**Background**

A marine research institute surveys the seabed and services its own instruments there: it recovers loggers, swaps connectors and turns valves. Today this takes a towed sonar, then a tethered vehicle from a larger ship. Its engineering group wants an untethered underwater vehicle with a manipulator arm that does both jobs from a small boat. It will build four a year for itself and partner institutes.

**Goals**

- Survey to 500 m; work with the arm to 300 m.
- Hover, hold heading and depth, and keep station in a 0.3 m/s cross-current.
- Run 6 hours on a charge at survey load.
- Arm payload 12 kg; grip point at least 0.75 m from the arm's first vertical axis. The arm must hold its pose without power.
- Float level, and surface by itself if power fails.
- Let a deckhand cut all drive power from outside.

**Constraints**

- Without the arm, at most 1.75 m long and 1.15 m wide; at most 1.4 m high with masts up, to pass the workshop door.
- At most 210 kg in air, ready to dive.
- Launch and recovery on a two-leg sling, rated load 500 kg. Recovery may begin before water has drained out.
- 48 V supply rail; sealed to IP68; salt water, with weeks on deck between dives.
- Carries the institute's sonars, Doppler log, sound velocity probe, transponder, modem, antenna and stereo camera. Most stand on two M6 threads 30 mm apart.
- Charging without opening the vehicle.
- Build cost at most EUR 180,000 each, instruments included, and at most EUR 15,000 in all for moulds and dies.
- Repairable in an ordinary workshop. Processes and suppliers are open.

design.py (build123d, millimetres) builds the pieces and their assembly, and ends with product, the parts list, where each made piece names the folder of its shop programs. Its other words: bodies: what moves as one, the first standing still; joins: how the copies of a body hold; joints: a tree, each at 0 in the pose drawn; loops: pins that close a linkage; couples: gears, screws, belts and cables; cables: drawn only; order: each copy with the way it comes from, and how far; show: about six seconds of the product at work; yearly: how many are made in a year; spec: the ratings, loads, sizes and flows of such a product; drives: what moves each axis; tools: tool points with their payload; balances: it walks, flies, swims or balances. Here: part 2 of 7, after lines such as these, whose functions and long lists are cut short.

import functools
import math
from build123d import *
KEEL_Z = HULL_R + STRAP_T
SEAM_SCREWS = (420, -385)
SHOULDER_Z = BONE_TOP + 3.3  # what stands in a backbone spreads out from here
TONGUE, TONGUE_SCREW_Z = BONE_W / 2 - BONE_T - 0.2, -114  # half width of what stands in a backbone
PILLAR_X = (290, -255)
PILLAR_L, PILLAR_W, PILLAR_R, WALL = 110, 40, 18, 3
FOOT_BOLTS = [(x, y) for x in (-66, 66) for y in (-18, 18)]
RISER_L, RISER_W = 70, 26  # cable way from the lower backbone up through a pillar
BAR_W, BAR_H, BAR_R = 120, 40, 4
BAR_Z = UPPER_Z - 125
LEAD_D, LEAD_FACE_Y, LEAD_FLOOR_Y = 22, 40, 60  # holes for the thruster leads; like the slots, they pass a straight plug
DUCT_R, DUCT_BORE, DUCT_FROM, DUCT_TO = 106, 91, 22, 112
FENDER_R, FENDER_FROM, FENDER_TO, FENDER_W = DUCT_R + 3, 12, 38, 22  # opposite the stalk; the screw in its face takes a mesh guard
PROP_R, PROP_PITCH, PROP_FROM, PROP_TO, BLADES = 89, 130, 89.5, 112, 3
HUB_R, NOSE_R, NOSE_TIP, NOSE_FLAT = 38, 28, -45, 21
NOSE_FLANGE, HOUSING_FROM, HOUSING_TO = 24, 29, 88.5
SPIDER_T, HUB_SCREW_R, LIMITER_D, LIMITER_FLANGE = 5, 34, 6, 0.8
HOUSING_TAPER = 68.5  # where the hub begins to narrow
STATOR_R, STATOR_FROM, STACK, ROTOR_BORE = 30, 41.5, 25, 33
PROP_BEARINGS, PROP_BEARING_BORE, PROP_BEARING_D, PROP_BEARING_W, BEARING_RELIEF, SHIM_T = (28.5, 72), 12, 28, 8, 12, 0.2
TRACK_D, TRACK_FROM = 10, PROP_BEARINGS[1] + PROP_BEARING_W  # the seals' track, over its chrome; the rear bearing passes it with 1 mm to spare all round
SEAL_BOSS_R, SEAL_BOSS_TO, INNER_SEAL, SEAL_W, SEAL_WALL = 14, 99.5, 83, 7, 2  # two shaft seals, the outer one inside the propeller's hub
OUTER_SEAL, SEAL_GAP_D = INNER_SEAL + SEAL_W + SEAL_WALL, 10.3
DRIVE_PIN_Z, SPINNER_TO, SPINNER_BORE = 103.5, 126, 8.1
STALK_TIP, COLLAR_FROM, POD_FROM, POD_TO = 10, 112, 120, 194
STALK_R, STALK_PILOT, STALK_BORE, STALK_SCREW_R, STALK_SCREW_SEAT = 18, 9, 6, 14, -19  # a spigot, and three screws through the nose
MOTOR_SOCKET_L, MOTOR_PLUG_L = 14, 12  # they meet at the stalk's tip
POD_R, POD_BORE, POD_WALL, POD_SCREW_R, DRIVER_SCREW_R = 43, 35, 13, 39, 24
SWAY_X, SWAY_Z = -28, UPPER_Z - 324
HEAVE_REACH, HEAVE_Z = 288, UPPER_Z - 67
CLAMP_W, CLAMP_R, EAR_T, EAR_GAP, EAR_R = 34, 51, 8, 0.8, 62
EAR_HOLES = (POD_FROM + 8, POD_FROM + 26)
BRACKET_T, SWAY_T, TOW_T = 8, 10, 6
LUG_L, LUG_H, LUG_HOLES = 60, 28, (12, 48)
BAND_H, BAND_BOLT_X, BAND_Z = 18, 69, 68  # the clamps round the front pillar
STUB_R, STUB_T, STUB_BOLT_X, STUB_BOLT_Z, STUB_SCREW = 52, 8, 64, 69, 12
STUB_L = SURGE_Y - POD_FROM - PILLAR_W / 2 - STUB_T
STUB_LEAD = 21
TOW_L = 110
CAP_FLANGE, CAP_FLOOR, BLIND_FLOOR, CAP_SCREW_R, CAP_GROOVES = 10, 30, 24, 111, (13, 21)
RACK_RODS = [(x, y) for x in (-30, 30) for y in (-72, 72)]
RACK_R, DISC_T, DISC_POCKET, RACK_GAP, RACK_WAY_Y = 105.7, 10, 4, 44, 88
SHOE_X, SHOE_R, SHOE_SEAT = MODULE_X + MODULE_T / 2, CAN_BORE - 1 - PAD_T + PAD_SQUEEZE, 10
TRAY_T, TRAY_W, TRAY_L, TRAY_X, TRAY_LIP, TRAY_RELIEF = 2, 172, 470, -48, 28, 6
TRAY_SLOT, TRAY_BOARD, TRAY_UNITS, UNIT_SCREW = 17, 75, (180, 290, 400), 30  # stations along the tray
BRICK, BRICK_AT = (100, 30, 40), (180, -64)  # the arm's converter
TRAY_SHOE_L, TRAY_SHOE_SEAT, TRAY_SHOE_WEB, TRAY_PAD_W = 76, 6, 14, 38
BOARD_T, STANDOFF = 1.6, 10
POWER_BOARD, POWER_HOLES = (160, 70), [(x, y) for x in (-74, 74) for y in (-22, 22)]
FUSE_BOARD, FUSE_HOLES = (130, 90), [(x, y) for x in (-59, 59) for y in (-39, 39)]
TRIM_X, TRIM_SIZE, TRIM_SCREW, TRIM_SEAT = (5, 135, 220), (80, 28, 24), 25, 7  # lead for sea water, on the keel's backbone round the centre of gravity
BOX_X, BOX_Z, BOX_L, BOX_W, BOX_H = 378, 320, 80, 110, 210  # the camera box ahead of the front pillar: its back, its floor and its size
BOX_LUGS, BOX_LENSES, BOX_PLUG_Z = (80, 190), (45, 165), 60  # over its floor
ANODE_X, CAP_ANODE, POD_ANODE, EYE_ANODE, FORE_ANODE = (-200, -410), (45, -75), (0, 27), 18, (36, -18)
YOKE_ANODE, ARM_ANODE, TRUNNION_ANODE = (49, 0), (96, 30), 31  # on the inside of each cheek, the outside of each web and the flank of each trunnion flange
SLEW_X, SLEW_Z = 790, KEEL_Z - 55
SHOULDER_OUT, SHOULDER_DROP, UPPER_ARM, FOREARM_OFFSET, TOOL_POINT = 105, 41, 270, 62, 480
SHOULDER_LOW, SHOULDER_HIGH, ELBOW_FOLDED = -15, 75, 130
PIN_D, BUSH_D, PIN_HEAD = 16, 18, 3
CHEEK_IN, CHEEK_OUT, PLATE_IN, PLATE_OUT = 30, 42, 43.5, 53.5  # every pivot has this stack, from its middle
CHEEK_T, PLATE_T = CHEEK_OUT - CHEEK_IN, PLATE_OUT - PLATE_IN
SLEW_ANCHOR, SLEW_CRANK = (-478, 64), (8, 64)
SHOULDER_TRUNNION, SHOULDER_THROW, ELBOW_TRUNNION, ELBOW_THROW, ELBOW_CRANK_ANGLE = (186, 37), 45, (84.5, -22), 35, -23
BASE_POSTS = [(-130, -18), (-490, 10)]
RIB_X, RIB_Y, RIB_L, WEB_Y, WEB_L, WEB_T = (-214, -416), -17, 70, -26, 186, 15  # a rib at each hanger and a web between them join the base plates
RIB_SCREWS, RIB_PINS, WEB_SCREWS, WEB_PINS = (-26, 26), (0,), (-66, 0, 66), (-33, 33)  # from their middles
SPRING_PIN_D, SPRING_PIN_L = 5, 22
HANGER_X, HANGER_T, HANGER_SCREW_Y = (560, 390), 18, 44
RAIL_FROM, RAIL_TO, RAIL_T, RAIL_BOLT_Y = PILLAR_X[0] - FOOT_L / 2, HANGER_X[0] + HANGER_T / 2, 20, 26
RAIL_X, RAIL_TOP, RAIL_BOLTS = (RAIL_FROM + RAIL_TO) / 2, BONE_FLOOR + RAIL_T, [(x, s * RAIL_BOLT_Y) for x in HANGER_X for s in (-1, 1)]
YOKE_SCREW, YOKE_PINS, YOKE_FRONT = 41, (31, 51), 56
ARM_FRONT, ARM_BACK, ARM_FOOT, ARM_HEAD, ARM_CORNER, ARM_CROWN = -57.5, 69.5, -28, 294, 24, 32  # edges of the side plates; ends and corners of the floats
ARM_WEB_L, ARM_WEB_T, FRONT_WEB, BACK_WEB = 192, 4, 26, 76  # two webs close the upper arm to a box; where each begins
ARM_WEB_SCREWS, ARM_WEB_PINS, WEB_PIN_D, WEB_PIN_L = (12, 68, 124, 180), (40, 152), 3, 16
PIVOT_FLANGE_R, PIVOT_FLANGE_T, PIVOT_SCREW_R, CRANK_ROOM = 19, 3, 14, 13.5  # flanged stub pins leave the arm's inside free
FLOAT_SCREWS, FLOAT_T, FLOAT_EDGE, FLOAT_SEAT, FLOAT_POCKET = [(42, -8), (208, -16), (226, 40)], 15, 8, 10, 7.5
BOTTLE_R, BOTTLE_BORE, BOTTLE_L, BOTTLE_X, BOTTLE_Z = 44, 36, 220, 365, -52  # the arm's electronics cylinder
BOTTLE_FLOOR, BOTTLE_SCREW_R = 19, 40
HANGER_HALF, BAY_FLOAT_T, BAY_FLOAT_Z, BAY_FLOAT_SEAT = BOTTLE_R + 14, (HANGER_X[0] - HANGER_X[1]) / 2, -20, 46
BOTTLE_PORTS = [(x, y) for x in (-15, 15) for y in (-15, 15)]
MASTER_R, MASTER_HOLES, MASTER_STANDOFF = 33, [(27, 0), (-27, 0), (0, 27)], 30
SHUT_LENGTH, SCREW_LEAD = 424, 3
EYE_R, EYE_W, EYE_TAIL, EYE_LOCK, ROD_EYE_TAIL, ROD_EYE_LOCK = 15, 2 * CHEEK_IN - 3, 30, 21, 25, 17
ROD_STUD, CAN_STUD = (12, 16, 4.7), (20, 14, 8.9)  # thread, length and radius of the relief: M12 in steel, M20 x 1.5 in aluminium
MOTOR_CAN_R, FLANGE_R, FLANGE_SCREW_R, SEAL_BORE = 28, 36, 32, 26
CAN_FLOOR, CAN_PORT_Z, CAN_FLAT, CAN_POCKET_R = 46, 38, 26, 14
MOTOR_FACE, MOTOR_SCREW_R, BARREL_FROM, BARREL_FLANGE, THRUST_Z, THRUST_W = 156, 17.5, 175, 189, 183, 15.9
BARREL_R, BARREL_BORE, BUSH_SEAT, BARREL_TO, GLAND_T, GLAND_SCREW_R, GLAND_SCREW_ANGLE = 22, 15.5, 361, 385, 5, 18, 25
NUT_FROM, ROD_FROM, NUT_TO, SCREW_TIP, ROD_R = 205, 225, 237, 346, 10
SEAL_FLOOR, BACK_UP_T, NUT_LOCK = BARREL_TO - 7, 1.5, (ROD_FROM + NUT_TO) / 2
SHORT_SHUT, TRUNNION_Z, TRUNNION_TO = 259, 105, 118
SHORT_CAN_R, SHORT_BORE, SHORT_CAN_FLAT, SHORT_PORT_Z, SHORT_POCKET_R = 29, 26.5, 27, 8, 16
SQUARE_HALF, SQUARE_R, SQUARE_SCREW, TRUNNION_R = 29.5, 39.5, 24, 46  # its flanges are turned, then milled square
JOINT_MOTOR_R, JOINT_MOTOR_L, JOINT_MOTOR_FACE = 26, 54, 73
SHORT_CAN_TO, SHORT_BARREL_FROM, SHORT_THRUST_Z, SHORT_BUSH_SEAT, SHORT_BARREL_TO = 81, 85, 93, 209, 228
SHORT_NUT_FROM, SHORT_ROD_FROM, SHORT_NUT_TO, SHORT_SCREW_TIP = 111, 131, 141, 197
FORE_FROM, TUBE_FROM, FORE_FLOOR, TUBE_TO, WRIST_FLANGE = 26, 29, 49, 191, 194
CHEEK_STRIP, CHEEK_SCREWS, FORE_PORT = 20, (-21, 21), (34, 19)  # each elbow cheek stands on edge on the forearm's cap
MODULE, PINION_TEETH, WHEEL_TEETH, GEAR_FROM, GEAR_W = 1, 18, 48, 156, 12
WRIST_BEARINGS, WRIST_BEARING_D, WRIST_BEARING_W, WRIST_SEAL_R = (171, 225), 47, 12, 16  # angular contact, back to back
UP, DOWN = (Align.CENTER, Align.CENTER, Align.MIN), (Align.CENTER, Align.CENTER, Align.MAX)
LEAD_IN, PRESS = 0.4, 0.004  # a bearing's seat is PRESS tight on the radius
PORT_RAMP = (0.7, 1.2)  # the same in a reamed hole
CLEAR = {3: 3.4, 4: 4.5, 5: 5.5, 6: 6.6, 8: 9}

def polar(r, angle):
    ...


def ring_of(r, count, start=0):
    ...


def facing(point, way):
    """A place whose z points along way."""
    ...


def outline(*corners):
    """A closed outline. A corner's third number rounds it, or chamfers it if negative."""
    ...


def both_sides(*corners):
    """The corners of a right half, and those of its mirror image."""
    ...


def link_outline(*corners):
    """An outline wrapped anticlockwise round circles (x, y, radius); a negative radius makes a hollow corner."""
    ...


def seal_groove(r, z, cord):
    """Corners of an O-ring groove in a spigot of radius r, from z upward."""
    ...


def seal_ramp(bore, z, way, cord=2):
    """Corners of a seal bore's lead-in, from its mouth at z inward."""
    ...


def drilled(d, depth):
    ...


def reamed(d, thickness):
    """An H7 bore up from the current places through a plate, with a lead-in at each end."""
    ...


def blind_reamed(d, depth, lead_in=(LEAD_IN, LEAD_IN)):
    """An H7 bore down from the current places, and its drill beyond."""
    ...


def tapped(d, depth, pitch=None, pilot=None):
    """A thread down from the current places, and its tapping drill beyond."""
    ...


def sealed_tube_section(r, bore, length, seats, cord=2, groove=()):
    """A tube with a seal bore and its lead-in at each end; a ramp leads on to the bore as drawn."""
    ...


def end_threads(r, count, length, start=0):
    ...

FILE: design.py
def make_computer_shoe():
    """y = 0 is the tray's underside. Its waist leaves the way to the screws open."""
    web, sole, floor = TRAY_SHOE_WEB / 2, TRAY_PAD_W / 2, SHOE_R + TRAY_X
    with BuildPart() as shoe:
        with BuildSketch():
            add(outline(*both_sides((TRAY_SHOE_L / 2, 0), (TRAY_SHOE_L / 2, TRAY_SHOE_SEAT), (web, TRAY_SHOE_SEAT, 10.5), (web, floor - 7, 10.5), (sole, floor - 7), (sole, floor + 1))))
            with Locations((0, TRAY_X)):
                Circle(SHOE_R, mode=Mode.INTERSECT)
        extrude(amount=TRAY_SHOE_L, dir=(0, 0, 1))
        with Locations(*[facing((-u, TRAY_SHOE_SEAT, TRAY_SHOE_L / 2 + u), (0, 1, 0)) for u in (-UNIT_SCREW, UNIT_SCREW)]):
            drilled(CLEAR[4], TRAY_SHOE_SEAT)
    return shoe.part


def make_converter_shoe():
    """y = 0 is the tray's underside."""
    with BuildPart() as shoe:
        with BuildSketch():
            Rectangle(BRICK[1], SHOE_R, align=(Align.CENTER, Align.MIN))
            with Locations((BRICK_AT[1], TRAY_X)):
                Circle(SHOE_R, mode=Mode.INTERSECT)
        extrude(amount=TRAY_SHOE_L)
        with Locations(*[facing((0, SHOE_R, TRAY_SHOE_L / 2 + u), (0, 1, 0)) for u in (-UNIT_SCREW, UNIT_SCREW)]):
            CounterBoreHole(CLEAR[4] / 2, 4, SHOE_R - TRAY_SHOE_SEAT, SHOE_R)
    return shoe.part


def rack_spacer_section():
    return outline((CLEAR[6] / 2, 0), (7, 0, -0.5), (7, RACK_GAP, -0.5), (CLEAR[6] / 2, RACK_GAP))


def make_rack_spacer():
    with BuildPart() as spacer:
        revolve(Plane.XZ * rack_spacer_section(), Axis.Z)
    return spacer.part


TRAY_SHOE_HOLES = [(x + u, u) for x in TRAY_UNITS[:2] for u in (-UNIT_SCREW, UNIT_SCREW)] + [(BRICK_AT[0] + u, BRICK_AT[1]) for u in (-UNIT_SCREW, UNIT_SCREW)]
TRAY_UNIT_HOLES = [(TRAY_UNITS[2] + u, u) for u in (-UNIT_SCREW, UNIT_SCREW)]
TRAY_BOARD_HOLES = [(TRAY_BOARD + y, x) for x, y in FUSE_HOLES]


def tray_section(start, end):
    """Sheet that is folded up at both ends."""
    t = TRAY_T
    return outline((start, TRAY_LIP), (start, 0, 2 * t), (end, 0, 2 * t), (end, TRAY_LIP), (end - t, TRAY_LIP), (end - t, t, t), (start + t, t, t), (start + t, TRAY_LIP))


def make_rack_tray():
    """A channel, so that the attitude unit stands stiff; its flanges slope away from the end lips."""
    t, half, slope = TRAY_T, TRAY_W / 2, TRAY_LIP - 2 * TRAY_T
    flange = both_sides((TRAY_L / 2 - TRAY_RELIEF, 0), (TRAY_L / 2 - TRAY_RELIEF, 2 * t), (TRAY_L / 2 - TRAY_RELIEF - slope, TRAY_LIP))
    with BuildPart() as tray:
        extrude(Plane.YZ * tray_section(-half, half), TRAY_L, dir=(1, 0, 0))
        extrude(Pos(TRAY_L / 2, 0, 0) * (Plane.XZ * outline(*flange)), half, both=True, mode=Mode.INTERSECT)
        extrude(Plane.XZ * tray_section(0, TRAY_L), half - TRAY_RELIEF, both=True)
        with Locations(*[facing((TRAY_L, y, x - TRAY_X), (1, 0, 0)) for x, y in RACK_RODS[:2]]):
            drilled(CLEAR[6], TRAY_L)
        with BuildSketch(), Locations((TRAY_SLOT, 0)):
            SlotOverall(76, 12, rotation=90)  # for the lowest sockets' leads
        extrude(amount=t, mode=Mode.SUBTRACT)
        with Locations(*TRAY_SHOE_HOLES, *TRAY_UNIT_HOLES):
            Hole(CLEAR[4] / 2)
        with Locations(*TRAY_BOARD_HOLES):
            Hole(CLEAR[3] / 2)
    return tray.part


def bare_board(size, holes):
    with BuildPart() as board:
        with BuildSketch():
            RectangleRounded(*size, 3) if size else Circle(MASTER_R)
            with Locations(*holes):
                Circle(1.6, mode=Mode.SUBTRACT)
        extrude(amount=BOARD_T)
    return board.part


def make_power_board():
    return bare_board(POWER_BOARD, POWER_HOLES)


def make_fuse_board():
    return bare_board(FUSE_BOARD, FUSE_HOLES)


def make_master_board():
    return bare_board(None, MASTER_HOLES)


# Thrusters


FENDER_SCREW = facing((-FENDER_R, 0, (FENDER_FROM + FENDER_TO) / 2), (-1, 0, 0))


def make_duct():
    with BuildPart() as duct:
        revolve(Plane.XZ * outline((DUCT_BORE + 6, DUCT_FROM, 4), (DUCT_R, DUCT_FROM, 4), (DUCT_R, DUCT_FROM + 35, 150), (DUCT_R - 6, DUCT_TO, 1.5), (DUCT_BORE + 3, DUCT_TO, 1.5), (DUCT_BORE, DUCT_TO - 14, 40), (DUCT_BORE, DUCT_FROM + 24, 60)), Axis.Z)
        with BuildSketch(Plane.XY.offset(NOSE_FLANGE - SPIDER_T)):
            Circle(HUB_R + 4)
            Circle(NOSE_R + 0.3, mode=Mode.SUBTRACT)
            with Locations(*ring_of(HUB_SCREW_R, 6, 30)):
                Circle(LIMITER_D / 2 + 0.1, mode=Mode.SUBTRACT)
        extrude(amount=SPIDER_T)
        strut = outline((NOSE_R + 3, 19.5), (NOSE_R + 3, 10, 4), (HUB_R + 12, 10, 10), (DUCT_R - 4, 20), (DUCT_R - 4, 42), (HUB_R + 1, 42, 3), (HUB_R + 1, 19.5))
        for angle in (60, 180, 300):
            extrude(Rot(0, 0, angle) * Plane.XZ.location * strut, 4, both=True)
        extrude(Plane.XZ * outline((-DUCT_R + 16, FENDER_FROM, 3), (-FENDER_R, FENDER_FROM, 3), (-FENDER_R, FENDER_TO, 3), (-DUCT_R + 8, FENDER_TO)), FENDER_W / 2, both=True)
        with Locations(FENDER_SCREW):
            drilled(4.2, 12)  # for a thread-forming screw
    return duct.part


def make_propeller():
    middle = (PROP_FROM + PROP_TO) / 2
    with BuildPart() as blade:
        for r, chord, thick in ((20, 27, 6), (45, 48, 5), (70, 70, 4), (92, 88, 3)):
            with BuildSketch(Plane((r, 0, middle), x_dir=(0, 1, 0), z_dir=(1, 0, 0))):
                SlotOverall(chord, thick, rotation=math.degrees(math.atan(PROP_PITCH / (2 * math.pi * r))))
        loft()
        Cylinder(PROP_R, 2 * DUCT_TO, align=UP, mode=Mode.INTERSECT)
    with BuildPart() as propeller:
        recess = [(5.1, SEAL_BOSS_TO + 1), (SEAL_BOSS_R + 1, SEAL_BOSS_TO + 1), (SEAL_BOSS_R + 1, PROP_FROM)]
        revolve(Plane.XZ * outline(*recess, (NOSE_R - 1, PROP_FROM, -0.5), (NOSE_R - 1, PROP_TO), (5.1, PROP_TO)), Axis.Z)
        with PolarLocations(0, BLADES):
            add(blade.part)
        with Locations((0, 0, DRIVE_PIN_Z + 1.5)):
            Box(3, 25, 6, align=DOWN, mode=Mode.SUBTRACT)  # takes the drive pin without play
    return propeller.part


def spinner_section():
    """The nut tightens it on the shaft's step, so that no screw force passes through the propeller's hub."""
    return outline((SPINNER_BORE / 2, PROP_TO), (NOSE_R - 1, PROP_TO), (NOSE_R - 1, SPINNER_TO, 12), (SPINNER_BORE / 2, SPINNER_TO))


def make_spinner():
    with BuildPart() as spinner:
        revolve(Plane.XZ * spinner_section(), Axis.Z)
    return spinner.part


def thruster_nose_section():
    spigot, mouth, shoulder = STATOR_R - 0.05, PROP_BEARINGS[0] + PROP_BEARING_W, PROP_BEARINGS[0] - SHIM_T
    return outline((0, NOSE_TIP), (NOSE_R, NOSE_TIP, 14), (NOSE_R, NOSE_FLANGE), (HUB_R, NOSE_FLANGE), (HUB_R, HOUSING_FROM), (spigot, HOUSING_FROM), *seal_groove(spigot, HOUSING_FROM + 2, 2),
                   (spigot, mouth, -0.5), (PROP_BEARING_D / 2, mouth, -0.5), (PROP_BEARING_D / 2, shoulder), (BEARING_RELIEF, shoulder), (BEARING_RELIEF, shoulder - 1.3), (0, shoulder - 1.3))


STALK_SCREWS = ring_of(STALK_SCREW_R, 3, 60)


def make_thruster_nose():
    with BuildPart() as nose:
        revolve(Plane.XZ * thruster_nose_section(), Axis.Z)
        with Locations((NOSE_R, 0, 0)):
            Box(2 * (NOSE_R - NOSE_FLAT), 2 * NOSE_R, 2 * STALK_R + 1, mode=Mode.SUBTRACT)  # seat of the stalk
        with Locations(facing((NOSE_FLAT, 0, 0), (1, 0, 0))):
            blind_reamed(2 * STALK_PILOT, NOSE_FLAT - STALK_TIP + 1, PORT_RAMP)
            drilled(2 * STALK_BORE, NOSE_FLAT - STALK_TIP + MOTOR_SOCKET_L)
            drilled(8, NOSE_FLAT + 20)
        with Locations(*[facing((-NOSE_R, y, z), (-1, 0, 0)) for z, y in STALK_SCREWS]):
            CounterBoreHole(CLEAR[4] / 2, 3.75, NOSE_R + STALK_SCREW_SEAT)
        with Locations((-20, 0, PROP_BEARINGS[0] + PROP_BEARING_W)):
            drilled(8, PROP_BEARINGS[0] + PROP_BEARING_W + 5)  # motor leads
        with Locations(*[(x, y, HOUSING_FROM) for x, y in ring_of(HUB_SCREW_R, 6, 30)]):
            drilled(CLEAR[4], HOUSING_FROM - NOSE_FLANGE)
    return nose.part


def motor_housing_section():
    """The inner seal lies on a solid wall, and the outer one on a steel ring; grease fills the room between them."""
    stack, rear, seat, wall = STATOR_FROM + STACK, PROP_BEARINGS[1], PROP_BEARING_D / 2 - PRESS, INNER_SEAL - SEAL_WALL
    mouth, inward = seal_ramp(STATOR_R, HOUSING_FROM, 1)
    seals = [(11, SEAL_BOSS_TO, -0.5), (11, INNER_SEAL + SEAL_W), (9.5, INNER_SEAL + SEAL_W, -0.3), (9.5, INNER_SEAL), (SEAL_GAP_D / 2, INNER_SEAL), (SEAL_GAP_D / 2, wall), (BEARING_RELIEF, wall)]
    return outline(mouth, (HUB_R, HOUSING_FROM), (HUB_R, HOUSING_TAPER, 30), (NOSE_R, HOUSING_TO), (SEAL_BOSS_R, HOUSING_TO), (SEAL_BOSS_R, SEAL_BOSS_TO, -0.5), *seals, (BEARING_RELIEF, TRACK_FROM), (seat, TRACK_FROM),
                   (seat, rear, -0.5), (STATOR_R - 1.2, rear), (STATOR_R - 1.2, stack), (STATOR_R, stack), inward)


def make_motor_housing():
    with BuildPart() as housing:
        revolve(Plane.XZ * motor_housing_section(), Axis.Z)
        with Locations(*[facing((x, y, HOUSING_FROM), (0, 0, -1)) for x, y in ring_of(HUB_SCREW_R, 6, 30)]):
            tapped(4, 12)
    return housing.part


def propeller_shaft_section():
    """It goes through the seals from inside, the way their lips lie, with a fitting sleeve over its thread, step and cross hole."""
    (front, rear), seat, journal, shoulder = PROP_BEARINGS, ROTOR_BORE / 2 - 0.02, PROP_BEARING_BORE / 2 + PRESS, PROP_BEARING_BORE / 2 + 1.5
    return outline((0, front), (journal, front, -0.5), (journal, front + PROP_BEARING_W), (shoulder, front + PROP_BEARING_W), (shoulder, STATOR_FROM - 4), (18, STATOR_FROM - 4), (18, STATOR_FROM - 2), (seat, STATOR_FROM - 2),
                   (seat, STATOR_FROM + STACK + 2, -0.5), (shoulder, STATOR_FROM + STACK + 2), (shoulder, rear), (journal, rear), (journal, TRACK_FROM, -0.5), (TRACK_D / 2, TRACK_FROM), (TRACK_D / 2, PROP_TO, -0.2),
                   (4, PROP_TO), (4, SPINNER_TO - 6), (3.1, SPINNER_TO - 6), (3.1, SPINNER_TO - 3), (4, SPINNER_TO - 3), (4, SPINNER_TO + 8, -0.9), (0, SPINNER_TO + 8))


def make_propeller_shaft():
    with BuildPart() as shaft:
        revolve(Plane.XZ * propeller_shaft_section(), Axis.Z)
        with Locations(facing((0, TRACK_D / 2, DRIVE_PIN_Z), (0, 1, 0))):
            drilled(3, TRACK_D)
    return shaft.part


def stalk_section():
    pilot, spigot = STALK_PILOT - 0.03, POD_BORE - 0.05
    return outline((STALK_BORE, STALK_TIP), (pilot, STALK_TIP, -0.5), *seal_groove(pilot, STALK_TIP + 3, 2), (pilot, NOSE_FLAT), (STALK_R, NOSE_FLAT, -0.5), (STALK_R + 1, COLLAR_FROM, 10), (POD_R + 5, COLLAR_FROM, 3),
                   (POD_R + 5, POD_FROM), (spigot, POD_FROM), *seal_groove(spigot, POD_FROM + 2.5, 2), (spigot, POD_FROM + 8, -0.5), (STALK_BORE, POD_FROM + 8))


def make_stalk():
    with BuildPart() as stalk:
        revolve(Plane.XZ * stalk_section(), Axis.Z)
        with Locations(*[(x, y, POD_FROM) for x, y in ring_of(POD_SCREW_R, 6, 30)]):
            drilled(CLEAR[4], POD_FROM - COLLAR_FROM)
        with Locations(*[(x, y, POD_FROM + 8) for x, y in ring_of(DRIVER_SCREW_R, 2)]):
            tapped(3, 8)
        with Locations(*[facing((x, y, NOSE_FLAT), (0, 0, -1)) for x, y in STALK_SCREWS]):
            tapped(4, 12)
    return stalk.part


def pod_section():
    mouth, inward = seal_ramp(POD_BORE, POD_FROM, 1)
    return outline(mouth, (POD_R, POD_FROM), (POD_R, POD_TO, 4), (0, POD_TO), (0, POD_TO - POD_WALL), (POD_BORE, POD_TO - POD_WALL, 1), inward)


def make_pod():
    with BuildPart() as pod:
        revolve(Plane.XZ * pod_section(), Axis.Z)
        with Locations(*[facing((x, y, POD_FROM), (0, 0, -1)) for x, y in ring_of(POD_SCREW_R, 6, 30)]):
            tapped(4, 10)
        with Locations((0, 0, POD_TO)):
            drilled(10, POD_WALL)
        with Locations((*POD_ANODE, POD_TO)):
            tapped(4, 7.5)
    return pod.part


# Thruster brackets


def make_pod_clamp():
    with BuildPart() as clamp:
        with BuildSketch() as plan:
            Circle(CLAMP_R)
            Rectangle(2 * EAR_T, 2 * EAR_R + 18)
            fillet([v for v in plan.vertices() if abs(v.Y) < CLAMP_R and abs(abs(v.X) - EAR_T) < 0.1], 6.2)
            Circle(POD_R, mode=Mode.SUBTRACT)
            split(bisect_by=Plane.YZ.offset(EAR_GAP))
        extrude(amount=CLAMP_W)
        for side, d in ((-1, CLEAR[6]), (1, 6)):  # the tapped ear of each half faces the other's plain one
            with Locations(*[facing((EAR_T, side * EAR_R, z - POD_FROM), (1, 0, 0)) for z in EAR_HOLES]):
                drilled(d, EAR_T)
    return clamp.part


def make_pillar_clamp():
    with BuildPart() as clamp:
        with BuildSketch() as plan:
            RectangleRounded(PILLAR_L + 10, PILLAR_W + 10, PILLAR_R + 5)
            Rectangle(2 * BAND_BOLT_X + 18, 2 * EAR_T)
            fillet([v for v in plan.vertices() if abs(v.X) < BAND_BOLT_X and abs(abs(v.Y) - EAR_T) < 0.1], 3.2)
            RectangleRounded(PILLAR_L, PILLAR_W, PILLAR_R, mode=Mode.SUBTRACT)
            split(bisect_by=Plane((0, EAR_GAP, 0), z_dir=(0, 1, 0)))
        extrude(amount=BAND_H)
        for side, d in ((-1, CLEAR[6]), (1, 6)):
            with Locations(facing((side * BAND_BOLT_X, EAR_T, BAND_H / 2), (0, 1, 0))):
                drilled(d, EAR_T)
    return clamp.part


def bracket(shape, holes, thickness=BRACKET_T):
    with BuildPart() as plate:
        extrude(shape, thickness, dir=(0, 0, 1))
        with Locations(*holes):
            Hole(CLEAR[6] / 2)
    return plate.part


def make_camera_bracket():
    """Hangs on both pillar clamps' front ears and carries the camera box; measured from the box's floor."""
    heights = sorted([*BOX_LUGS, *[SWAY_Z + s * BAND_Z - BOX_Z for s in (-1, 1)]])
    low, high = heights[0] - 10, heights[-1] + 10
    return bracket(outline((-7, low, 4), (16, low, 6), (16, BOX_H, 20), (9, high, 6), (-7, high, 4)), [(0, z) for z in heights])


def make_sway_arm():
    """From the pod clamp's ear to the pillar clamp; measured from the propeller's axis."""
    root, reach = PILLAR_X[0] - BAND_BOLT_X - SWAY_X, BAND_Z
    shape = outline((POD_FROM, EAR_R - 7, 4), (root + 7, EAR_R - 7, 4), (root + 7, reach + 14, 6), (POD_FROM, EAR_R + 8, 6))
    return bracket(shape, [*[(x, EAR_R) for x in EAR_HOLES], (root, reach)], SWAY_T)


HEAVE_EAR = HEAVE_Z - EAR_R - BAR_Z
HEAVE_HOLES = [*[(BAR_W / 2 + x, 0) for x in LUG_HOLES], *[(HEAVE_REACH - x, HEAVE_EAR) for x in EAR_HOLES]]


def heave_plate(*heel):
    tip = HEAVE_REACH - POD_FROM + 6
    return bracket(outline((BAR_W / 2 + 5, LUG_H / 2 - 1, 3), *heel, (tip, HEAVE_EAR - 11, 8), (tip, HEAVE_EAR + 7, 6), (HEAVE_REACH - POD_FROM - CLAMP_W - 4, HEAVE_EAR + 7), (BAR_W / 2 + LUG_L, LUG_H / 2 - 1)), HEAVE_HOLES)


def make_heave_arm():
    return heave_plate((BAR_W / 2 + 5, -BAR_H / 2, 3))


def make_heave_gusset():
    return heave_plate((BAR_W / 2 + 5, -26, 3), (PILLAR_L / 2, -34, 3), (PILLAR_L / 2, -88, 2), (HEAVE_REACH - POD_FROM - 14, HEAVE_EAR - 11, 10))


def make_tow_link():
    with BuildPart() as link:
        extrude(link_outline((0, 0, 9), (TOW_L - 34, -22, -12), (TOW_L, -8, 15), (TOW_L - 8, 2, 10)), TOW_T, dir=(0, 0, 1))
        Hole(CLEAR[6] / 2)
        with Locations((TOW_L, -8)):
            Hole(7)
    return link.part


def stub_tube_section():
    return outline((POD_R + 0.2, 0), (STUB_R, 0), (STUB_R, STUB_L, -0.5), (POD_R + 0.2, STUB_L, -1))


def make_surge_stub():
    with BuildPart() as stub:
        revolve(Plane.XZ * stub_tube_section(), Axis.Z)
        with Locations(*[facing((x, y, STUB_L - STUB_SCREW), (x, y, 0)) for x, y in ring_of(STUB_R, 4, 45)]):
            drilled(6, 10)
        with Locations(facing((0, STUB_R, STUB_LEAD), (0, 1, 0))):
            drilled(LEAD_D, 12)
    return stub.part


def make_surge_plate():
    x, z = STUB_BOLT_X + 9, STUB_BOLT_Z + 9
    half = [(x, -z, 6), (x, 18 - z, 4), (STUB_R + 6, 18 - z, 4), (STUB_R + 6, z - 18, 4), (x, z - 18, 4), (x, z, 6)]
    with BuildPart() as plate:
        extrude(outline(*both_sides(*half)), STUB_T, dir=(0, 0, 1))
        for side, d in ((-1, CLEAR[6]), (1, 6)):  # two plates squeeze the pillar between them
            with Locations((side * STUB_BOLT_X, -STUB_BOLT_Z), (side * STUB_BOLT_X, STUB_BOLT_Z)):
                Hole(d / 2)
    return plate.part


# Arm: base, yoke and upper arm


def make_arm_rail():
    pillar = PILLAR_X[0] - RAIL_X
    with BuildPart() as rail:
        with BuildSketch():
            RectangleRounded(RAIL_TO - RAIL_FROM, 2 * TONGUE, 3)
            with Locations((pillar, 0)):
                SlotOverall(RISER_L + 6, RISER_W + 6, mode=Mode.SUBTRACT)  # passes the riser's grommet
            with Locations(*[(TRIM_X[-1] + TRIM_SCREW - RAIL_X, s * (TONGUE + 8)) for s in (-1, 1)]):
                Circle(10, mode=Mode.SUBTRACT)  # clears the trim screws' tips
        extrude(amount=RAIL_T)
        with Locations(*[(pillar + u, v) for u, v in FOOT_BOLTS]):
            Hole(8 / 2)
        with Locations(*[(x - RAIL_X, y) for x, y in (*RAIL_BOLTS, (SEAM_SCREWS[0], 0))]):
            Hole(CLEAR[8] / 2)
    return rail.part


def make_arm_hanger():
    floor = KEEL_Z - SLEW_Z - PLATE_OUT
    with BuildPart() as hanger:
        extrude(outline(*both_sides((TONGUE, RAIL_TOP, -1), (TONGUE, SHOULDER_Z, 3.2), (HANGER_HALF, SHOULDER_Z, 12), (HANGER_HALF, floor, -1))), HANGER_T, dir=(0, 0, 1))
        with Locations((0, BOTTLE_Z)):
            Hole(BOTTLE_R + 0.2)
        with Locations(*[facing((s * HANGER_SCREW_Y, floor, HANGER_T / 2), (0, 1, 0)) for s in (-1, 1)]):
            tapped(6, 12)
        with Locations(facing((HANGER_HALF, BOTTLE_Z, HANGER_T / 2), (1, 0, 0))):
            drilled(6, 16)
        with Locations(facing((HANGER_HALF, BAY_FLOAT_Z, HANGER_T / 2), (1, 0, 0))):
            tapped(6, 10)
        with Locations(*[facing((s * RAIL_BOLT_Y, RAIL_TOP, HANGER_T / 2), (0, -1, 0)) for s in (-1, 1)]):
            tapped(8, 17.5, pilot=21)
    return hanger.part


HANGER_HOLES = [(x - SLEW_X, s * HANGER_SCREW_Y) for x in HANGER_X for s in (-1, 1)]
WEB_X = sum(RIB_X) / 2
BASE_SCREWS = [*BASE_POSTS, *[(x, RIB_Y + u) for x in RIB_X for u in RIB_SCREWS], *[(WEB_X + u, WEB_Y) for u in WEB_SCREWS]]
BASE_PINS = [*[(x, RIB_Y + u) for x in RIB_X for u in RIB_PINS], *[(WEB_X + u, WEB_Y) for u in WEB_PINS]]


def make_base_plate():
    with BuildPart() as plate:
        # The hollow on the port side passes the crank pin's head when the slew actuator is shut
        extrude(link_outline((0, 0, 24), (-62, 47, -30), (-235, 68, 20), (-490, 73, 15), (-490, -40, 15), (-190, -35, 20), (-62, -54, -30)), PLATE_T, dir=(0, 0, 1))
        with BuildSketch():
            with Locations((-315, 26)):
                RectangleRounded(120, 80, 14)
            add(outline((-205, -12, 10), (-135, 6, 8), (-135, 30, 8), (-205, 54, 10)))
        extrude(amount=PLATE_T, dir=(0, 0, 1), mode=Mode.SUBTRACT)
        with Locations((0, 0), SLEW_ANCHOR):
            reamed(PIN_D, PLATE_T)
        with Locations(*BASE_SCREWS):
            Hole(CLEAR[8] / 2)
        with Locations(*BASE_PINS):
            Hole(SPRING_PIN_D / 2)
        with Locations(*HANGER_HOLES):
            Hole(CLEAR[6] / 2)
    return plate.part


def base_wall(length, screws, pins):
    """Stands on edge between the base plates, with windows between its screws."""
    edges = lambda row: [facing((x, s * PLATE_IN, WEB_T / 2), (0, s, 0)) for x in row for s in (-1, 1)]
    with BuildPart() as wall:
        with BuildSketch():
            RectangleRounded(length, 2 * PLATE_IN, 1)
            with Locations(*[(x, 0) for x in pins]):
                Circle(min(length / 4, 24), mode=Mode.SUBTRACT)
        extrude(amount=WEB_T)
        with Locations(*edges(screws)):
            tapped(8, 17)
        with Locations(*edges(pins)):
            drilled(SPRING_PIN_D, SPRING_PIN_L - PLATE_T + 2)
    return wall.part


def make_base_rib():
    return base_wall(RIB_L, RIB_SCREWS, RIB_PINS)


def make_base_web():
    return base_wall(WEB_L, WEB_SCREWS, WEB_PINS)


def post_section(r, length, pilot_d=0, pilot_l=0, bore=0):
    """A post that may have a spigot at each end."""
    pilot = [(pilot_d / 2 - 0.015, -pilot_l, -0.5), (pilot_d / 2 - 0.015, 0)] if pilot_l else []
    end = [(bore / 2, -pilot_l), *pilot, (r, 0, -0.5)]
    return outline(*end, *[(x, length - z, *size) for x, z, *size in reversed(end)])


def post(sizes, thread, depth):
    with BuildPart() as bar:
        revolve(Plane.XZ * post_section(*sizes), Axis.Z)
        ends = bar.faces().sort_by(Axis.Z)
        with Locations(facing(ends[0].center(), (0, 0, -1)), Pos(ends[-1].center())):
            tapped(thread, depth)
    return bar.part


BASE_POST = (11, 2 * PLATE_IN)


def make_base_post():
    return post(BASE_POST, 8, 17)


def pin_section(d, grip):
    """A headed pin with a DIN 471 groove; z = 0 is under the head."""
    r, root, width = d / 2 - 0.02, d / 2 - 0.4, 1.1
    return outline((0, PIN_HEAD), (d / 2 + 3, PIN_HEAD, -0.8), (d / 2 + 3, 0), (r, 0), (r, -grip), (root, -grip), (root, -grip - width), (r, -grip - width), (r, -grip - width - 2, -0.6), (0, -grip - width - 2))


def pin(d, grip):
    with BuildPart() as bolt:
        revolve(Plane.XZ * pin_section(d, grip), Axis.Z)
    return bolt.part


LONG_PIN, SHORT_PIN = (PIN_D, 2 * PLATE_OUT + 0.8), (PIN_D, 2 * CHEEK_OUT + 0.6)
PIVOT_SCREWS, PIVOT_PIN_L = ring_of(PIVOT_SCREW_R, 3), PLATE_OUT - CHEEK_IN - 1


def make_long_pin():
    return pin(*LONG_PIN)


def make_short_pin():
    return pin(*SHORT_PIN)


def pivot_pin_section():
    """z = 0 is under the flange."""
    r = PIN_D / 2 - 0.02
    return outline((0, PIVOT_FLANGE_T), (PIVOT_FLANGE_R, PIVOT_FLANGE_T, -0.5), (PIVOT_FLANGE_R, 0), (r, 0), (r, -PIVOT_PIN_L, -0.6), (0, -PIVOT_PIN_L))

def make_pivot_pin():
    with BuildPart() as stub:
        revolve(Plane.XZ * pivot_pin_section(), Axis.Z)
        with Locations(*PIVOT_SCREWS):
            Hole(CLEAR[4] / 2)
    return stub.part


def sleeve_section(bore, r, length):
    return outline((bore / 2, 0, -0.3), (r, 0, -0.3), (r, length, -0.3), (bore / 2, length, -0.3))


def sleeve(*sizes):
    with BuildPart() as tube:
        revolve(Plane.XZ * sleeve_section(*sizes), Axis.Z)
    return tube.part


EYE_SIDE = EYE_W / 2 + 1.2  # over the bush's flange, with play
LONG_SLEEVE = (PIN_D + 0.2, 11, PLATE_IN - EYE_SIDE)
WRIST_SPACER = (25.1, 15.5, WRIST_BEARINGS[0] - GEAR_FROM - GEAR_W)


def make_long_sleeve():
    return sleeve(*LONG_SLEEVE)


def make_wrist_spacer():
    return sleeve(*WRIST_SPACER)


def make_yoke_block():
    with BuildPart() as block:
        with BuildSketch():
            add(link_outline((0, 0, 22), (8, -CHEEK_IN + 8, 8), (YOKE_FRONT - 2, -CHEEK_IN + 2, 2), (YOKE_FRONT - 2, CHEEK_IN - 2, 2), (SLEW_CRANK[0] + 15, CHEEK_IN + 4, -4), (*SLEW_CRANK, 15)))
        extrude(amount=CHEEK_T, dir=(0, 0, 1))
        reamed(BUSH_D, CHEEK_T)
        with Locations(SLEW_CRANK):
            reamed(PIN_D, CHEEK_T)
        with Locations(*[facing((YOKE_SCREW, s * CHEEK_IN, CHEEK_T / 2), (0, s, 0)) for s in (-1, 1)]):
            tapped(6, 16)
        with Locations(*[facing((x, s * CHEEK_IN, CHEEK_T / 2), (0, s, 0)) for x in YOKE_PINS for s in (-1, 1)]):
            drilled(SPRING_PIN_D, SPRING_PIN_L - CHEEK_T + 2)
    return block.part


# At each corner of the yoke two spring pins locate the cheek and take the shear, and a screw holds it on
YOKE_HOLES, YOKE_PIN_HOLES = [[(x, s * (CHEEK_IN + CHEEK_T / 2)) for x in row for s in (-1, 1)] for row in ([YOKE_SCREW], YOKE_PINS)]
SHOULDER = (SHOULDER_OUT, -SHOULDER_DROP)
SHOULDER_CRANK = tuple(Vector(SHOULDER) + Vector(polar(SHOULDER_THROW, 90 + (SHOULDER_LOW + SHOULDER_HIGH) / 2)))[:2]
ELBOW_CRANK = polar(ELBOW_THROW, ELBOW_CRANK_ANGLE)


def make_right_yoke_cheek():
    with BuildPart() as cheek:
        extrude(link_outline((28, -38, 4), (*SHOULDER, 19), (*SHOULDER_CRANK, 14.5), (53, 37, 5), (28, 38, 4), (28, 30, 4), (30, 14, -8), (30, -14, -8), (28, -30, 4)), CHEEK_T, dir=(0, 0, 1))
        with Locations(SHOULDER):
            reamed(BUSH_D, CHEEK_T)
        with Locations(SHOULDER_CRANK):
            reamed(PIN_D, CHEEK_T)
        with Locations(*[(x, y, CHEEK_T) for x, y in YOKE_HOLES]):
            CounterBoreHole(CLEAR[6] / 2, 5.5, 6.5)
        with Locations(*YOKE_PIN_HOLES):
            Hole(SPRING_PIN_D / 2)
        with Locations(YOKE_ANODE):
            Hole(4 / 2)
    return cheek.part


def make_left_yoke_cheek():
    with BuildPart() as cheek:
        add(mirror(make_right_yoke_cheek(), Plane.XZ, mode=Mode.PRIVATE))
    return cheek.part


ARM_PIVOTS = [SHOULDER_TRUNNION, ELBOW_TRUNNION, (0, 0), (UPPER_ARM, 0)]
ARM_WEB_ROW = PLATE_IN + PLATE_T / 2


def make_upper_arm_plate():
    """Its two hollows pass the heads and circlips of the crank pins, right up to the actuators' ends."""
    elbow_pin, shoulder_pin = Vector(UPPER_ARM, 0) + Vector(polar(ELBOW_THROW + 0.5, 203)), Vector(polar(SHOULDER_THROW, 44))
    edges = lambda row: [facing((start + x, edge, PLATE_T / 2), (0, edge, 0)) for start, edge in ((FRONT_WEB, ARM_FRONT), (BACK_WEB, ARM_BACK)) for x in row]
    with BuildPart() as plate:
        extrude(link_outline((0, 0, 21), (-12, ARM_FRONT + 10, 10), (FRONT_WEB + ARM_WEB_L, ARM_FRONT + 4, 4), (elbow_pin.X, elbow_pin.Y, -CRANK_ROOM), (UPPER_ARM, 0, 21),
                             (BACK_WEB + ARM_WEB_L + 6, ARM_BACK - 10, 10), (BACK_WEB - 14, ARM_BACK - 10, 10), (shoulder_pin.X, shoulder_pin.Y, -CRANK_ROOM)), PLATE_T, dir=(0, 0, 1))
        with Locations(*ARM_PIVOTS):
            reamed(PIN_D, PLATE_T)
            with Locations(*PIVOT_SCREWS):
                Hole(4 / 2)
        with Locations(*FLOAT_SCREWS):
            Hole(5 / 2)
        with Locations(*edges(ARM_WEB_SCREWS)):
            tapped(4, 10)
        with Locations(*edges(ARM_WEB_PINS)):
            drilled(WEB_PIN_D, WEB_PIN_L - ARM_WEB_T + 2)
    return plate.part


ARM_WEB_HOLES, ARM_WEB_PIN_HOLES = [[(x, s * ARM_WEB_ROW) for x in row for s in (-1, 1)] for row in (ARM_WEB_SCREWS, ARM_WEB_PINS)]


def make_arm_web():
    with BuildPart() as web:
        with BuildSketch(), Locations((ARM_WEB_L / 2, 0)):
            RectangleRounded(ARM_WEB_L, 2 * PLATE_OUT - 0.6, 2)
        extrude(amount=ARM_WEB_T)
        with Locations(*ARM_WEB_HOLES):
            Hole(CLEAR[4] / 2)
        with Locations(*ARM_WEB_PIN_HOLES):
            Hole(WEB_PIN_D / 2)
        with Locations(ARM_ANODE):
            Hole(4 / 2)
    return web.part


def make_right_arm_float():
    """Covers the side of the upper arm, flush with its webs; z = 0 lies on the plate."""
    r, front, back = ARM_CORNER, ARM_FRONT - ARM_WEB_T, ARM_BACK + ARM_WEB_T
    with BuildPart() as foam:
        extrude(link_outline((ARM_FOOT + r, front + r, r), (ARM_HEAD - r, front + r, r), (ARM_HEAD - ARM_CROWN, back - ARM_CROWN, ARM_CROWN), (ARM_FOOT + 3 * r, back - 2 * r, 2 * r), (0, 0, r)), FLOAT_T, dir=(0, 0, 1))
        fillet(foam.edges().group_by(Axis.Z)[-1], FLOAT_EDGE)
        with Locations(*ARM_PIVOTS):
            Cylinder(PIVOT_FLANGE_R + 1, FLOAT_POCKET, align=UP, mode=Mode.SUBTRACT)
        with Locations(*[(x, y, FLOAT_T) for x, y in FLOAT_SCREWS]):
            CounterBoreHole(CLEAR[5] / 2, 8, FLOAT_T - FLOAT_SEAT)
    return foam.part


def make_left_arm_float():
    with BuildPart() as foam:
        add(mirror(make_right_arm_float(), Plane.XZ, mode=Mode.PRIVATE))
    return foam.part


def bottle_tube_section():
    return sealed_tube_section(BOTTLE_R, BOTTLE_BORE, BOTTLE_L - 2 * CAP_FLANGE, (12, 12))


def make_arm_bottle():
    with BuildPart() as tube:
        revolve(Plane.XZ * bottle_tube_section(), Axis.Z)
        end_threads(BOTTLE_SCREW_R, 4, BOTTLE_L - 2 * CAP_FLANGE)
    return tube.part


def small_cap_section(r, bore):
    spigot = bore - 0.05
    return outline((0, 0), (r, 0, -0.4), (r, CAP_FLANGE), (spigot, CAP_FLANGE), *seal_groove(spigot, CAP_FLANGE + 3, 2), (spigot, BOTTLE_FLOOR, -0.5), (0, BOTTLE_FLOOR))


def make_bottle_cap():
    with BuildPart() as cap:
        revolve(Plane.XZ * small_cap_section(BOTTLE_R, BOTTLE_BORE), Axis.Z)
        with Locations(Rot(180, 0, 0)):
            with Locations(*ring_of(BOTTLE_SCREW_R, 4)):
                drilled(CLEAR[4], CAP_FLANGE)
            with Locations(*BOTTLE_PORTS):
                tapped(10, 11, 1, BOTTLE_FLOOR)
        with Locations(*[(x, y, BOTTLE_FLOOR) for x, y in MASTER_HOLES]):
            tapped(3, 8)
    return cap.part


# Linear actuators


def eye_blank(half, tail, lock):
    """An eye whose tail is so wide on each side, with a set screw that keeps the stud from turning."""
    with BuildPart() as eye:
        extrude(link_outline((0, 0, EYE_R), (tail - 1, 1 - half, 1), (tail - 1, half - 1, 1)), EYE_W, dir=(0, 0, 1))
        reamed(BUSH_D, EYE_W)
        with Locations(facing((lock, EYE_R, EYE_W / 2), (0, 1, 0))):
            drilled(5, EYE_R)
    return eye.part


def make_actuator_eye():
    with BuildPart() as eye:
        add(eye_blank(11, ROD_EYE_TAIL, ROD_EYE_LOCK))
        with Locations(facing((ROD_EYE_TAIL, 0, EYE_W / 2), (1, 0, 0))):
            drilled(ROD_STUD[0], ROD_EYE_TAIL)
    return eye.part


def make_rear_eye():
    with BuildPart() as eye:
        add(eye_blank(EYE_R, EYE_TAIL, EYE_LOCK))
        with Locations(facing((EYE_TAIL, 0, EYE_W / 2), (1, 0, 0))):
            tapped(CAN_STUD[0], CAN_STUD[1] + 2.5, 1.5, CAN_STUD[1] + 5)
        with Locations(facing((EYE_ANODE, -EYE_R, EYE_W / 2 + EYE_ANODE), (0, -1, 0))):
            tapped(4, 7.5)
    return eye.part


def stud(shoulder, way, d, length, relief):
    """Corners of a stud with its relief, from the axis to its shoulder."""
    return [(0, shoulder + way * length), (d / 2, shoulder + way * length, -1.2), (d / 2, shoulder + way * 3), (relief, shoulder + way * 3), (relief, shoulder)]


def motor_can_section():
    return outline(*stud(EYE_TAIL, -1, *CAN_STUD), (MOTOR_CAN_R, EYE_TAIL, -1), (MOTOR_CAN_R, MOTOR_FACE - 12), (FLANGE_R, MOTOR_FACE - 12, -0.5), (FLANGE_R, MOTOR_FACE), *seal_ramp(SEAL_BORE, MOTOR_FACE, -1),
                   (SEAL_BORE, MOTOR_FACE - 8.5), (23, MOTOR_FACE - 8.5), (23, CAN_FLOOR), (CAN_POCKET_R, CAN_FLOOR), (CAN_POCKET_R, CAN_PORT_Z), (0, CAN_PORT_Z))


def make_motor_can():
    with BuildPart() as can:
        revolve(Plane.XZ * motor_can_section(), Axis.Z)
        with Locations((MOTOR_CAN_R, 0, CAN_PORT_Z)):
            Box(2 * (MOTOR_CAN_R - CAN_FLAT), 2 * MOTOR_CAN_R, 22, mode=Mode.SUBTRACT)  # seat of the socket
        with Locations(facing((CAN_FLAT, 0, CAN_PORT_Z), (1, 0, 0))):
            tapped(10, 11, 1, CAN_FLAT - CAN_POCKET_R + 3)
        with Locations(*[(x, y, MOTOR_FACE) for x, y in ring_of(FLANGE_SCREW_R, 6, 30)]):
            drilled(4, 12)
    return can.part


def motor_mount_section():
    spigot = SEAL_BORE - 0.05
    return outline((21.3, MOTOR_FACE - 8, -0.3), (spigot, MOTOR_FACE - 8, -0.5), *seal_groove(spigot, MOTOR_FACE - 5.2, 2), (spigot, MOTOR_FACE), (FLANGE_R, MOTOR_FACE), (FLANGE_R, BARREL_FROM), (spigot, BARREL_FROM),
                   *seal_groove(spigot, BARREL_FROM + 2.5, 2), (spigot, THRUST_Z, -0.5), (15, THRUST_Z), (15, THRUST_Z - 1.5), (12.55, THRUST_Z - 1.5), (12.55, MOTOR_FACE, -0.3), (21.3, MOTOR_FACE))


def make_motor_mount():
    with BuildPart() as mount:
        revolve(Plane.XZ * motor_mount_section(), Axis.Z)
        with Locations(*[(x, y, BARREL_FROM) for x, y in ring_of(FLANGE_SCREW_R, 6, 30)]):
            drilled(CLEAR[4], BARREL_FROM - MOTOR_FACE)
        with Locations(*[(x, y, THRUST_Z) for x, y in ring_of(MOTOR_SCREW_R, 4, 45)]):
            drilled(CLEAR[4], THRUST_Z - MOTOR_FACE)
            drilled(7.5, THRUST_Z - MOTOR_FACE - 10)
    return mount.part


GLAND_SCREWS = [polar(GLAND_SCREW_R, side + s * GLAND_SCREW_ANGLE) for side in (0, 180) for s in (-1, 1)]  # their heads lie beside the rod's eye


def barrel_section():
    mouth, inward = seal_ramp(SEAL_BORE, BARREL_FROM, 1)
    return outline(mouth, (FLANGE_R, BARREL_FROM), (FLANGE_R, BARREL_FLANGE, -0.4), (BARREL_R, BARREL_FLANGE, 3), (BARREL_R, BARREL_TO), (14, BARREL_TO, -0.5), (14, SEAL_FLOOR), (11.5, SEAL_FLOOR),
                   (11.5, BUSH_SEAT), (BARREL_BORE, BUSH_SEAT), (BARREL_BORE, THRUST_Z + THRUST_W + 0.1), (17.5, THRUST_Z + THRUST_W + 0.1), (17.5, THRUST_Z + 0.5, -0.5), (SEAL_BORE, THRUST_Z + 0.5), inward)


def make_barrel():
    with BuildPart() as barrel:
        revolve(Plane.XZ * barrel_section(), Axis.Z)
        with Locations(*[(x, y, BARREL_FLANGE) for x, y in ring_of(FLANGE_SCREW_R, 6, 30)]):
            drilled(CLEAR[4], BARREL_FLANGE - BARREL_FROM)
        with Locations(*[(x, y, BARREL_TO) for x, y in GLAND_SCREWS]):
            tapped(3, 8)
    return barrel.part


GLAND = (2 * ROD_R + 0.2, BARREL_R, GLAND_T)


def make_gland():
    with BuildPart() as gland:
        revolve(Plane.XZ * sleeve_section(*GLAND), Axis.Z)
        with Locations(*GLAND_SCREWS):
            Hole(CLEAR[3] / 2)
    return gland.part


def rod_section(shut, start, nut_to, tip):
    shoulder, r = shut - ROD_EYE_TAIL, ROD_R - 0.02
    return outline(*stud(shoulder, 1, *ROD_STUD), (r, shoulder, -1), (r, nut_to + 3), (8.9, nut_to + 3), (8.9, nut_to), (r, nut_to), (r, start, -1), (6.5, start), (6.5, tip + 4), (0, tip + 4))


LONG_ROD, SHORT_ROD = (SHUT_LENGTH, ROD_FROM, NUT_TO, SCREW_TIP), (SHORT_SHUT, SHORT_ROD_FROM, SHORT_NUT_TO, SHORT_SCREW_TIP)


def make_actuator_rod():
    with BuildPart() as rod:
        revolve(Plane.XZ * rod_section(*LONG_ROD), Axis.Z)
    return rod.part


def make_short_rod():
    with BuildPart() as rod:
        revolve(Plane.XZ * rod_section(*SHORT_ROD), Axis.Z)
    return rod.part


SQUARE_SCREWS = [(x * SQUARE_SCREW, y * SQUARE_SCREW) for x in (-1, 1) for y in (-1, 1)]
JOINT_MOTOR_BACK, SHORT_SEAL_FLOOR, SQUARE_T = JOINT_MOTOR_FACE - JOINT_MOTOR_L, SHORT_BARREL_TO - 7, 12


def short_can_section():
    return outline((0, 0), (SHORT_CAN_R, 0, -1), (SHORT_CAN_R, SHORT_CAN_TO - SQUARE_T), (SQUARE_R, SHORT_CAN_TO - SQUARE_T), (SQUARE_R, SHORT_CAN_TO), *seal_ramp(SHORT_BORE, SHORT_CAN_TO, -1),
                   (SHORT_BORE, JOINT_MOTOR_BACK + 4), (23, JOINT_MOTOR_BACK + 4), (23, JOINT_MOTOR_BACK - 1), (SHORT_POCKET_R, JOINT_MOTOR_BACK - 1), (SHORT_POCKET_R, SHORT_PORT_Z), (0, SHORT_PORT_Z))


def make_short_can():
    with BuildPart() as can:
        revolve(Plane.XZ * short_can_section(), Axis.Z)
        Box(2 * SQUARE_HALF, 2 * SQUARE_HALF, 2 * SHORT_SHUT, mode=Mode.INTERSECT)
        with Locations((SHORT_CAN_R, 0, SHORT_PORT_Z)):
            Box(2 * (SHORT_CAN_R - SHORT_CAN_FLAT), 2 * SHORT_CAN_R, 22, mode=Mode.SUBTRACT)  # seat of the socket
        with Locations(facing((SHORT_CAN_FLAT, 0, SHORT_PORT_Z), (1, 0, 0))):
            tapped(10, 10, 1, SHORT_CAN_FLAT - SHORT_POCKET_R + 3)
        with Locations(*[(x, y, SHORT_CAN_TO) for x, y in SQUARE_SCREWS]):
            drilled(5, SQUARE_T)
    return can.part


def short_mount_section():
    spigot, face = SHORT_BORE - 0.05, JOINT_MOTOR_FACE
    return outline((12.55, face, -0.3), (spigot, face, -0.5), *seal_groove(spigot, SHORT_CAN_TO - 5.2, 2), (spigot, SHORT_CAN_TO), (SQUARE_R, SHORT_CAN_TO), (SQUARE_R, SHORT_BARREL_FROM), (spigot, SHORT_BARREL_FROM),
                   *seal_groove(spigot, SHORT_BARREL_FROM + 2.5, 2), (spigot, SHORT_THRUST_Z, -0.5), (15, SHORT_THRUST_Z), (15, SHORT_THRUST_Z - 1.5), (12.55, SHORT_THRUST_Z - 1.5))


def make_short_mount():
    with BuildPart() as mount:
        revolve(Plane.XZ * short_mount_section(), Axis.Z)
        Box(2 * SQUARE_HALF, 2 * SQUARE_HALF, 2 * SHORT_SHUT, mode=Mode.INTERSECT)
        with Locations(*[(x, y, SHORT_BARREL_FROM) for x, y in SQUARE_SCREWS]):
            drilled(CLEAR[5], SHORT_BARREL_FROM - SHORT_CAN_TO)
        with Locations(*[(x, y, SHORT_THRUST_Z) for x, y in ring_of(MOTOR_SCREW_R, 4, 45)]):
            drilled(CLEAR[4], SHORT_THRUST_Z - JOINT_MOTOR_FACE)
            drilled(7.5, SHORT_THRUST_Z - JOINT_MOTOR_FACE - 10)
    return mount.part


def trunnion_barrel_section():
    (mouth, inward), seat = seal_ramp(SHORT_BORE, SHORT_BARREL_FROM, 1), SHORT_THRUST_Z + THRUST_W + 0.1
    return outline(mouth, (TRUNNION_R, SHORT_BARREL_FROM), (TRUNNION_R, TRUNNION_TO), (BARREL_R, TRUNNION_TO, 3), (BARREL_R, SHORT_BARREL_TO), (14, SHORT_BARREL_TO, -0.5), (14, SHORT_SEAL_FLOOR), (11.5, SHORT_SEAL_FLOOR),
                   (11.5, SHORT_BUSH_SEAT), (BARREL_BORE, SHORT_BUSH_SEAT), (BARREL_BORE, seat), (17.5, seat), (17.5, SHORT_THRUST_Z + 0.5, -0.5), (SHORT_BORE, SHORT_THRUST_Z + 0.5), inward)


TRUNNION_ANODE_SEAT = facing((-SQUARE_HALF, TRUNNION_ANODE, TRUNNION_Z), (-1, 0, 0))


def make_trunnion_barrel():
    with BuildPart() as barrel:
        revolve(Plane.XZ * trunnion_barrel_section(), Axis.Z)
        Box(2 * SQUARE_HALF, 2 * CHEEK_OUT, 2 * SHORT_SHUT, mode=Mode.INTERSECT)
        with Locations(*[facing((0, s * CHEEK_OUT, TRUNNION_Z), (0, s, 0)) for s in (-1, 1)]):
            blind_reamed(BUSH_D, CHEEK_T)
        with Locations(*[(x, y, TRUNNION_TO) for x, y in SQUARE_SCREWS]):
            drilled(CLEAR[5], TRUNNION_TO - SHORT_BARREL_FROM)
        with Locations(*[(x, y, SHORT_BARREL_TO) for x, y in GLAND_SCREWS]):
            tapped(3, 8)
        with Locations(TRUNNION_ANODE_SEAT):
            tapped(4, 7.5)
    return barrel.part


# Forearm, wrist and hand

CHEEK_ROW, CHEEK_BACK = CHEEK_IN + CHEEK_T / 2, FORE_FROM - CHEEK_STRIP
ELBOW_HOLES, ELBOW_PINS = [[(x, s * CHEEK_ROW) for s in (1, -1) for x in row] for row in (CHEEK_SCREWS, (0,))]


def make_elbow_cheek():
    top = FOREARM_OFFSET + CHEEK_SCREWS[1] + 8
    edge = lambda row: [facing((FORE_FROM, FOREARM_OFFSET + x, CHEEK_T / 2), (1, 0, 0)) for x in row]
    with BuildPart() as cheek:
        extrude(link_outline((0, 0, 19), (*ELBOW_CRANK, 14.5), (FORE_FROM + 8, 12, -8), (FORE_FROM - 1, top, 1), (CHEEK_BACK + 3, top - 2, 3), (CHEEK_BACK - 8, 30, -8)), CHEEK_T, dir=(0, 0, 1))
        reamed(BUSH_D, CHEEK_T)
        with Locations(ELBOW_CRANK):
            reamed(PIN_D, CHEEK_T)
        with Locations(*edge(CHEEK_SCREWS)):
            drilled(CLEAR[6], CHEEK_STRIP)
        with Locations(*edge((0,))):
            drilled(SPRING_PIN_D, CHEEK_STRIP)
    return cheek.part
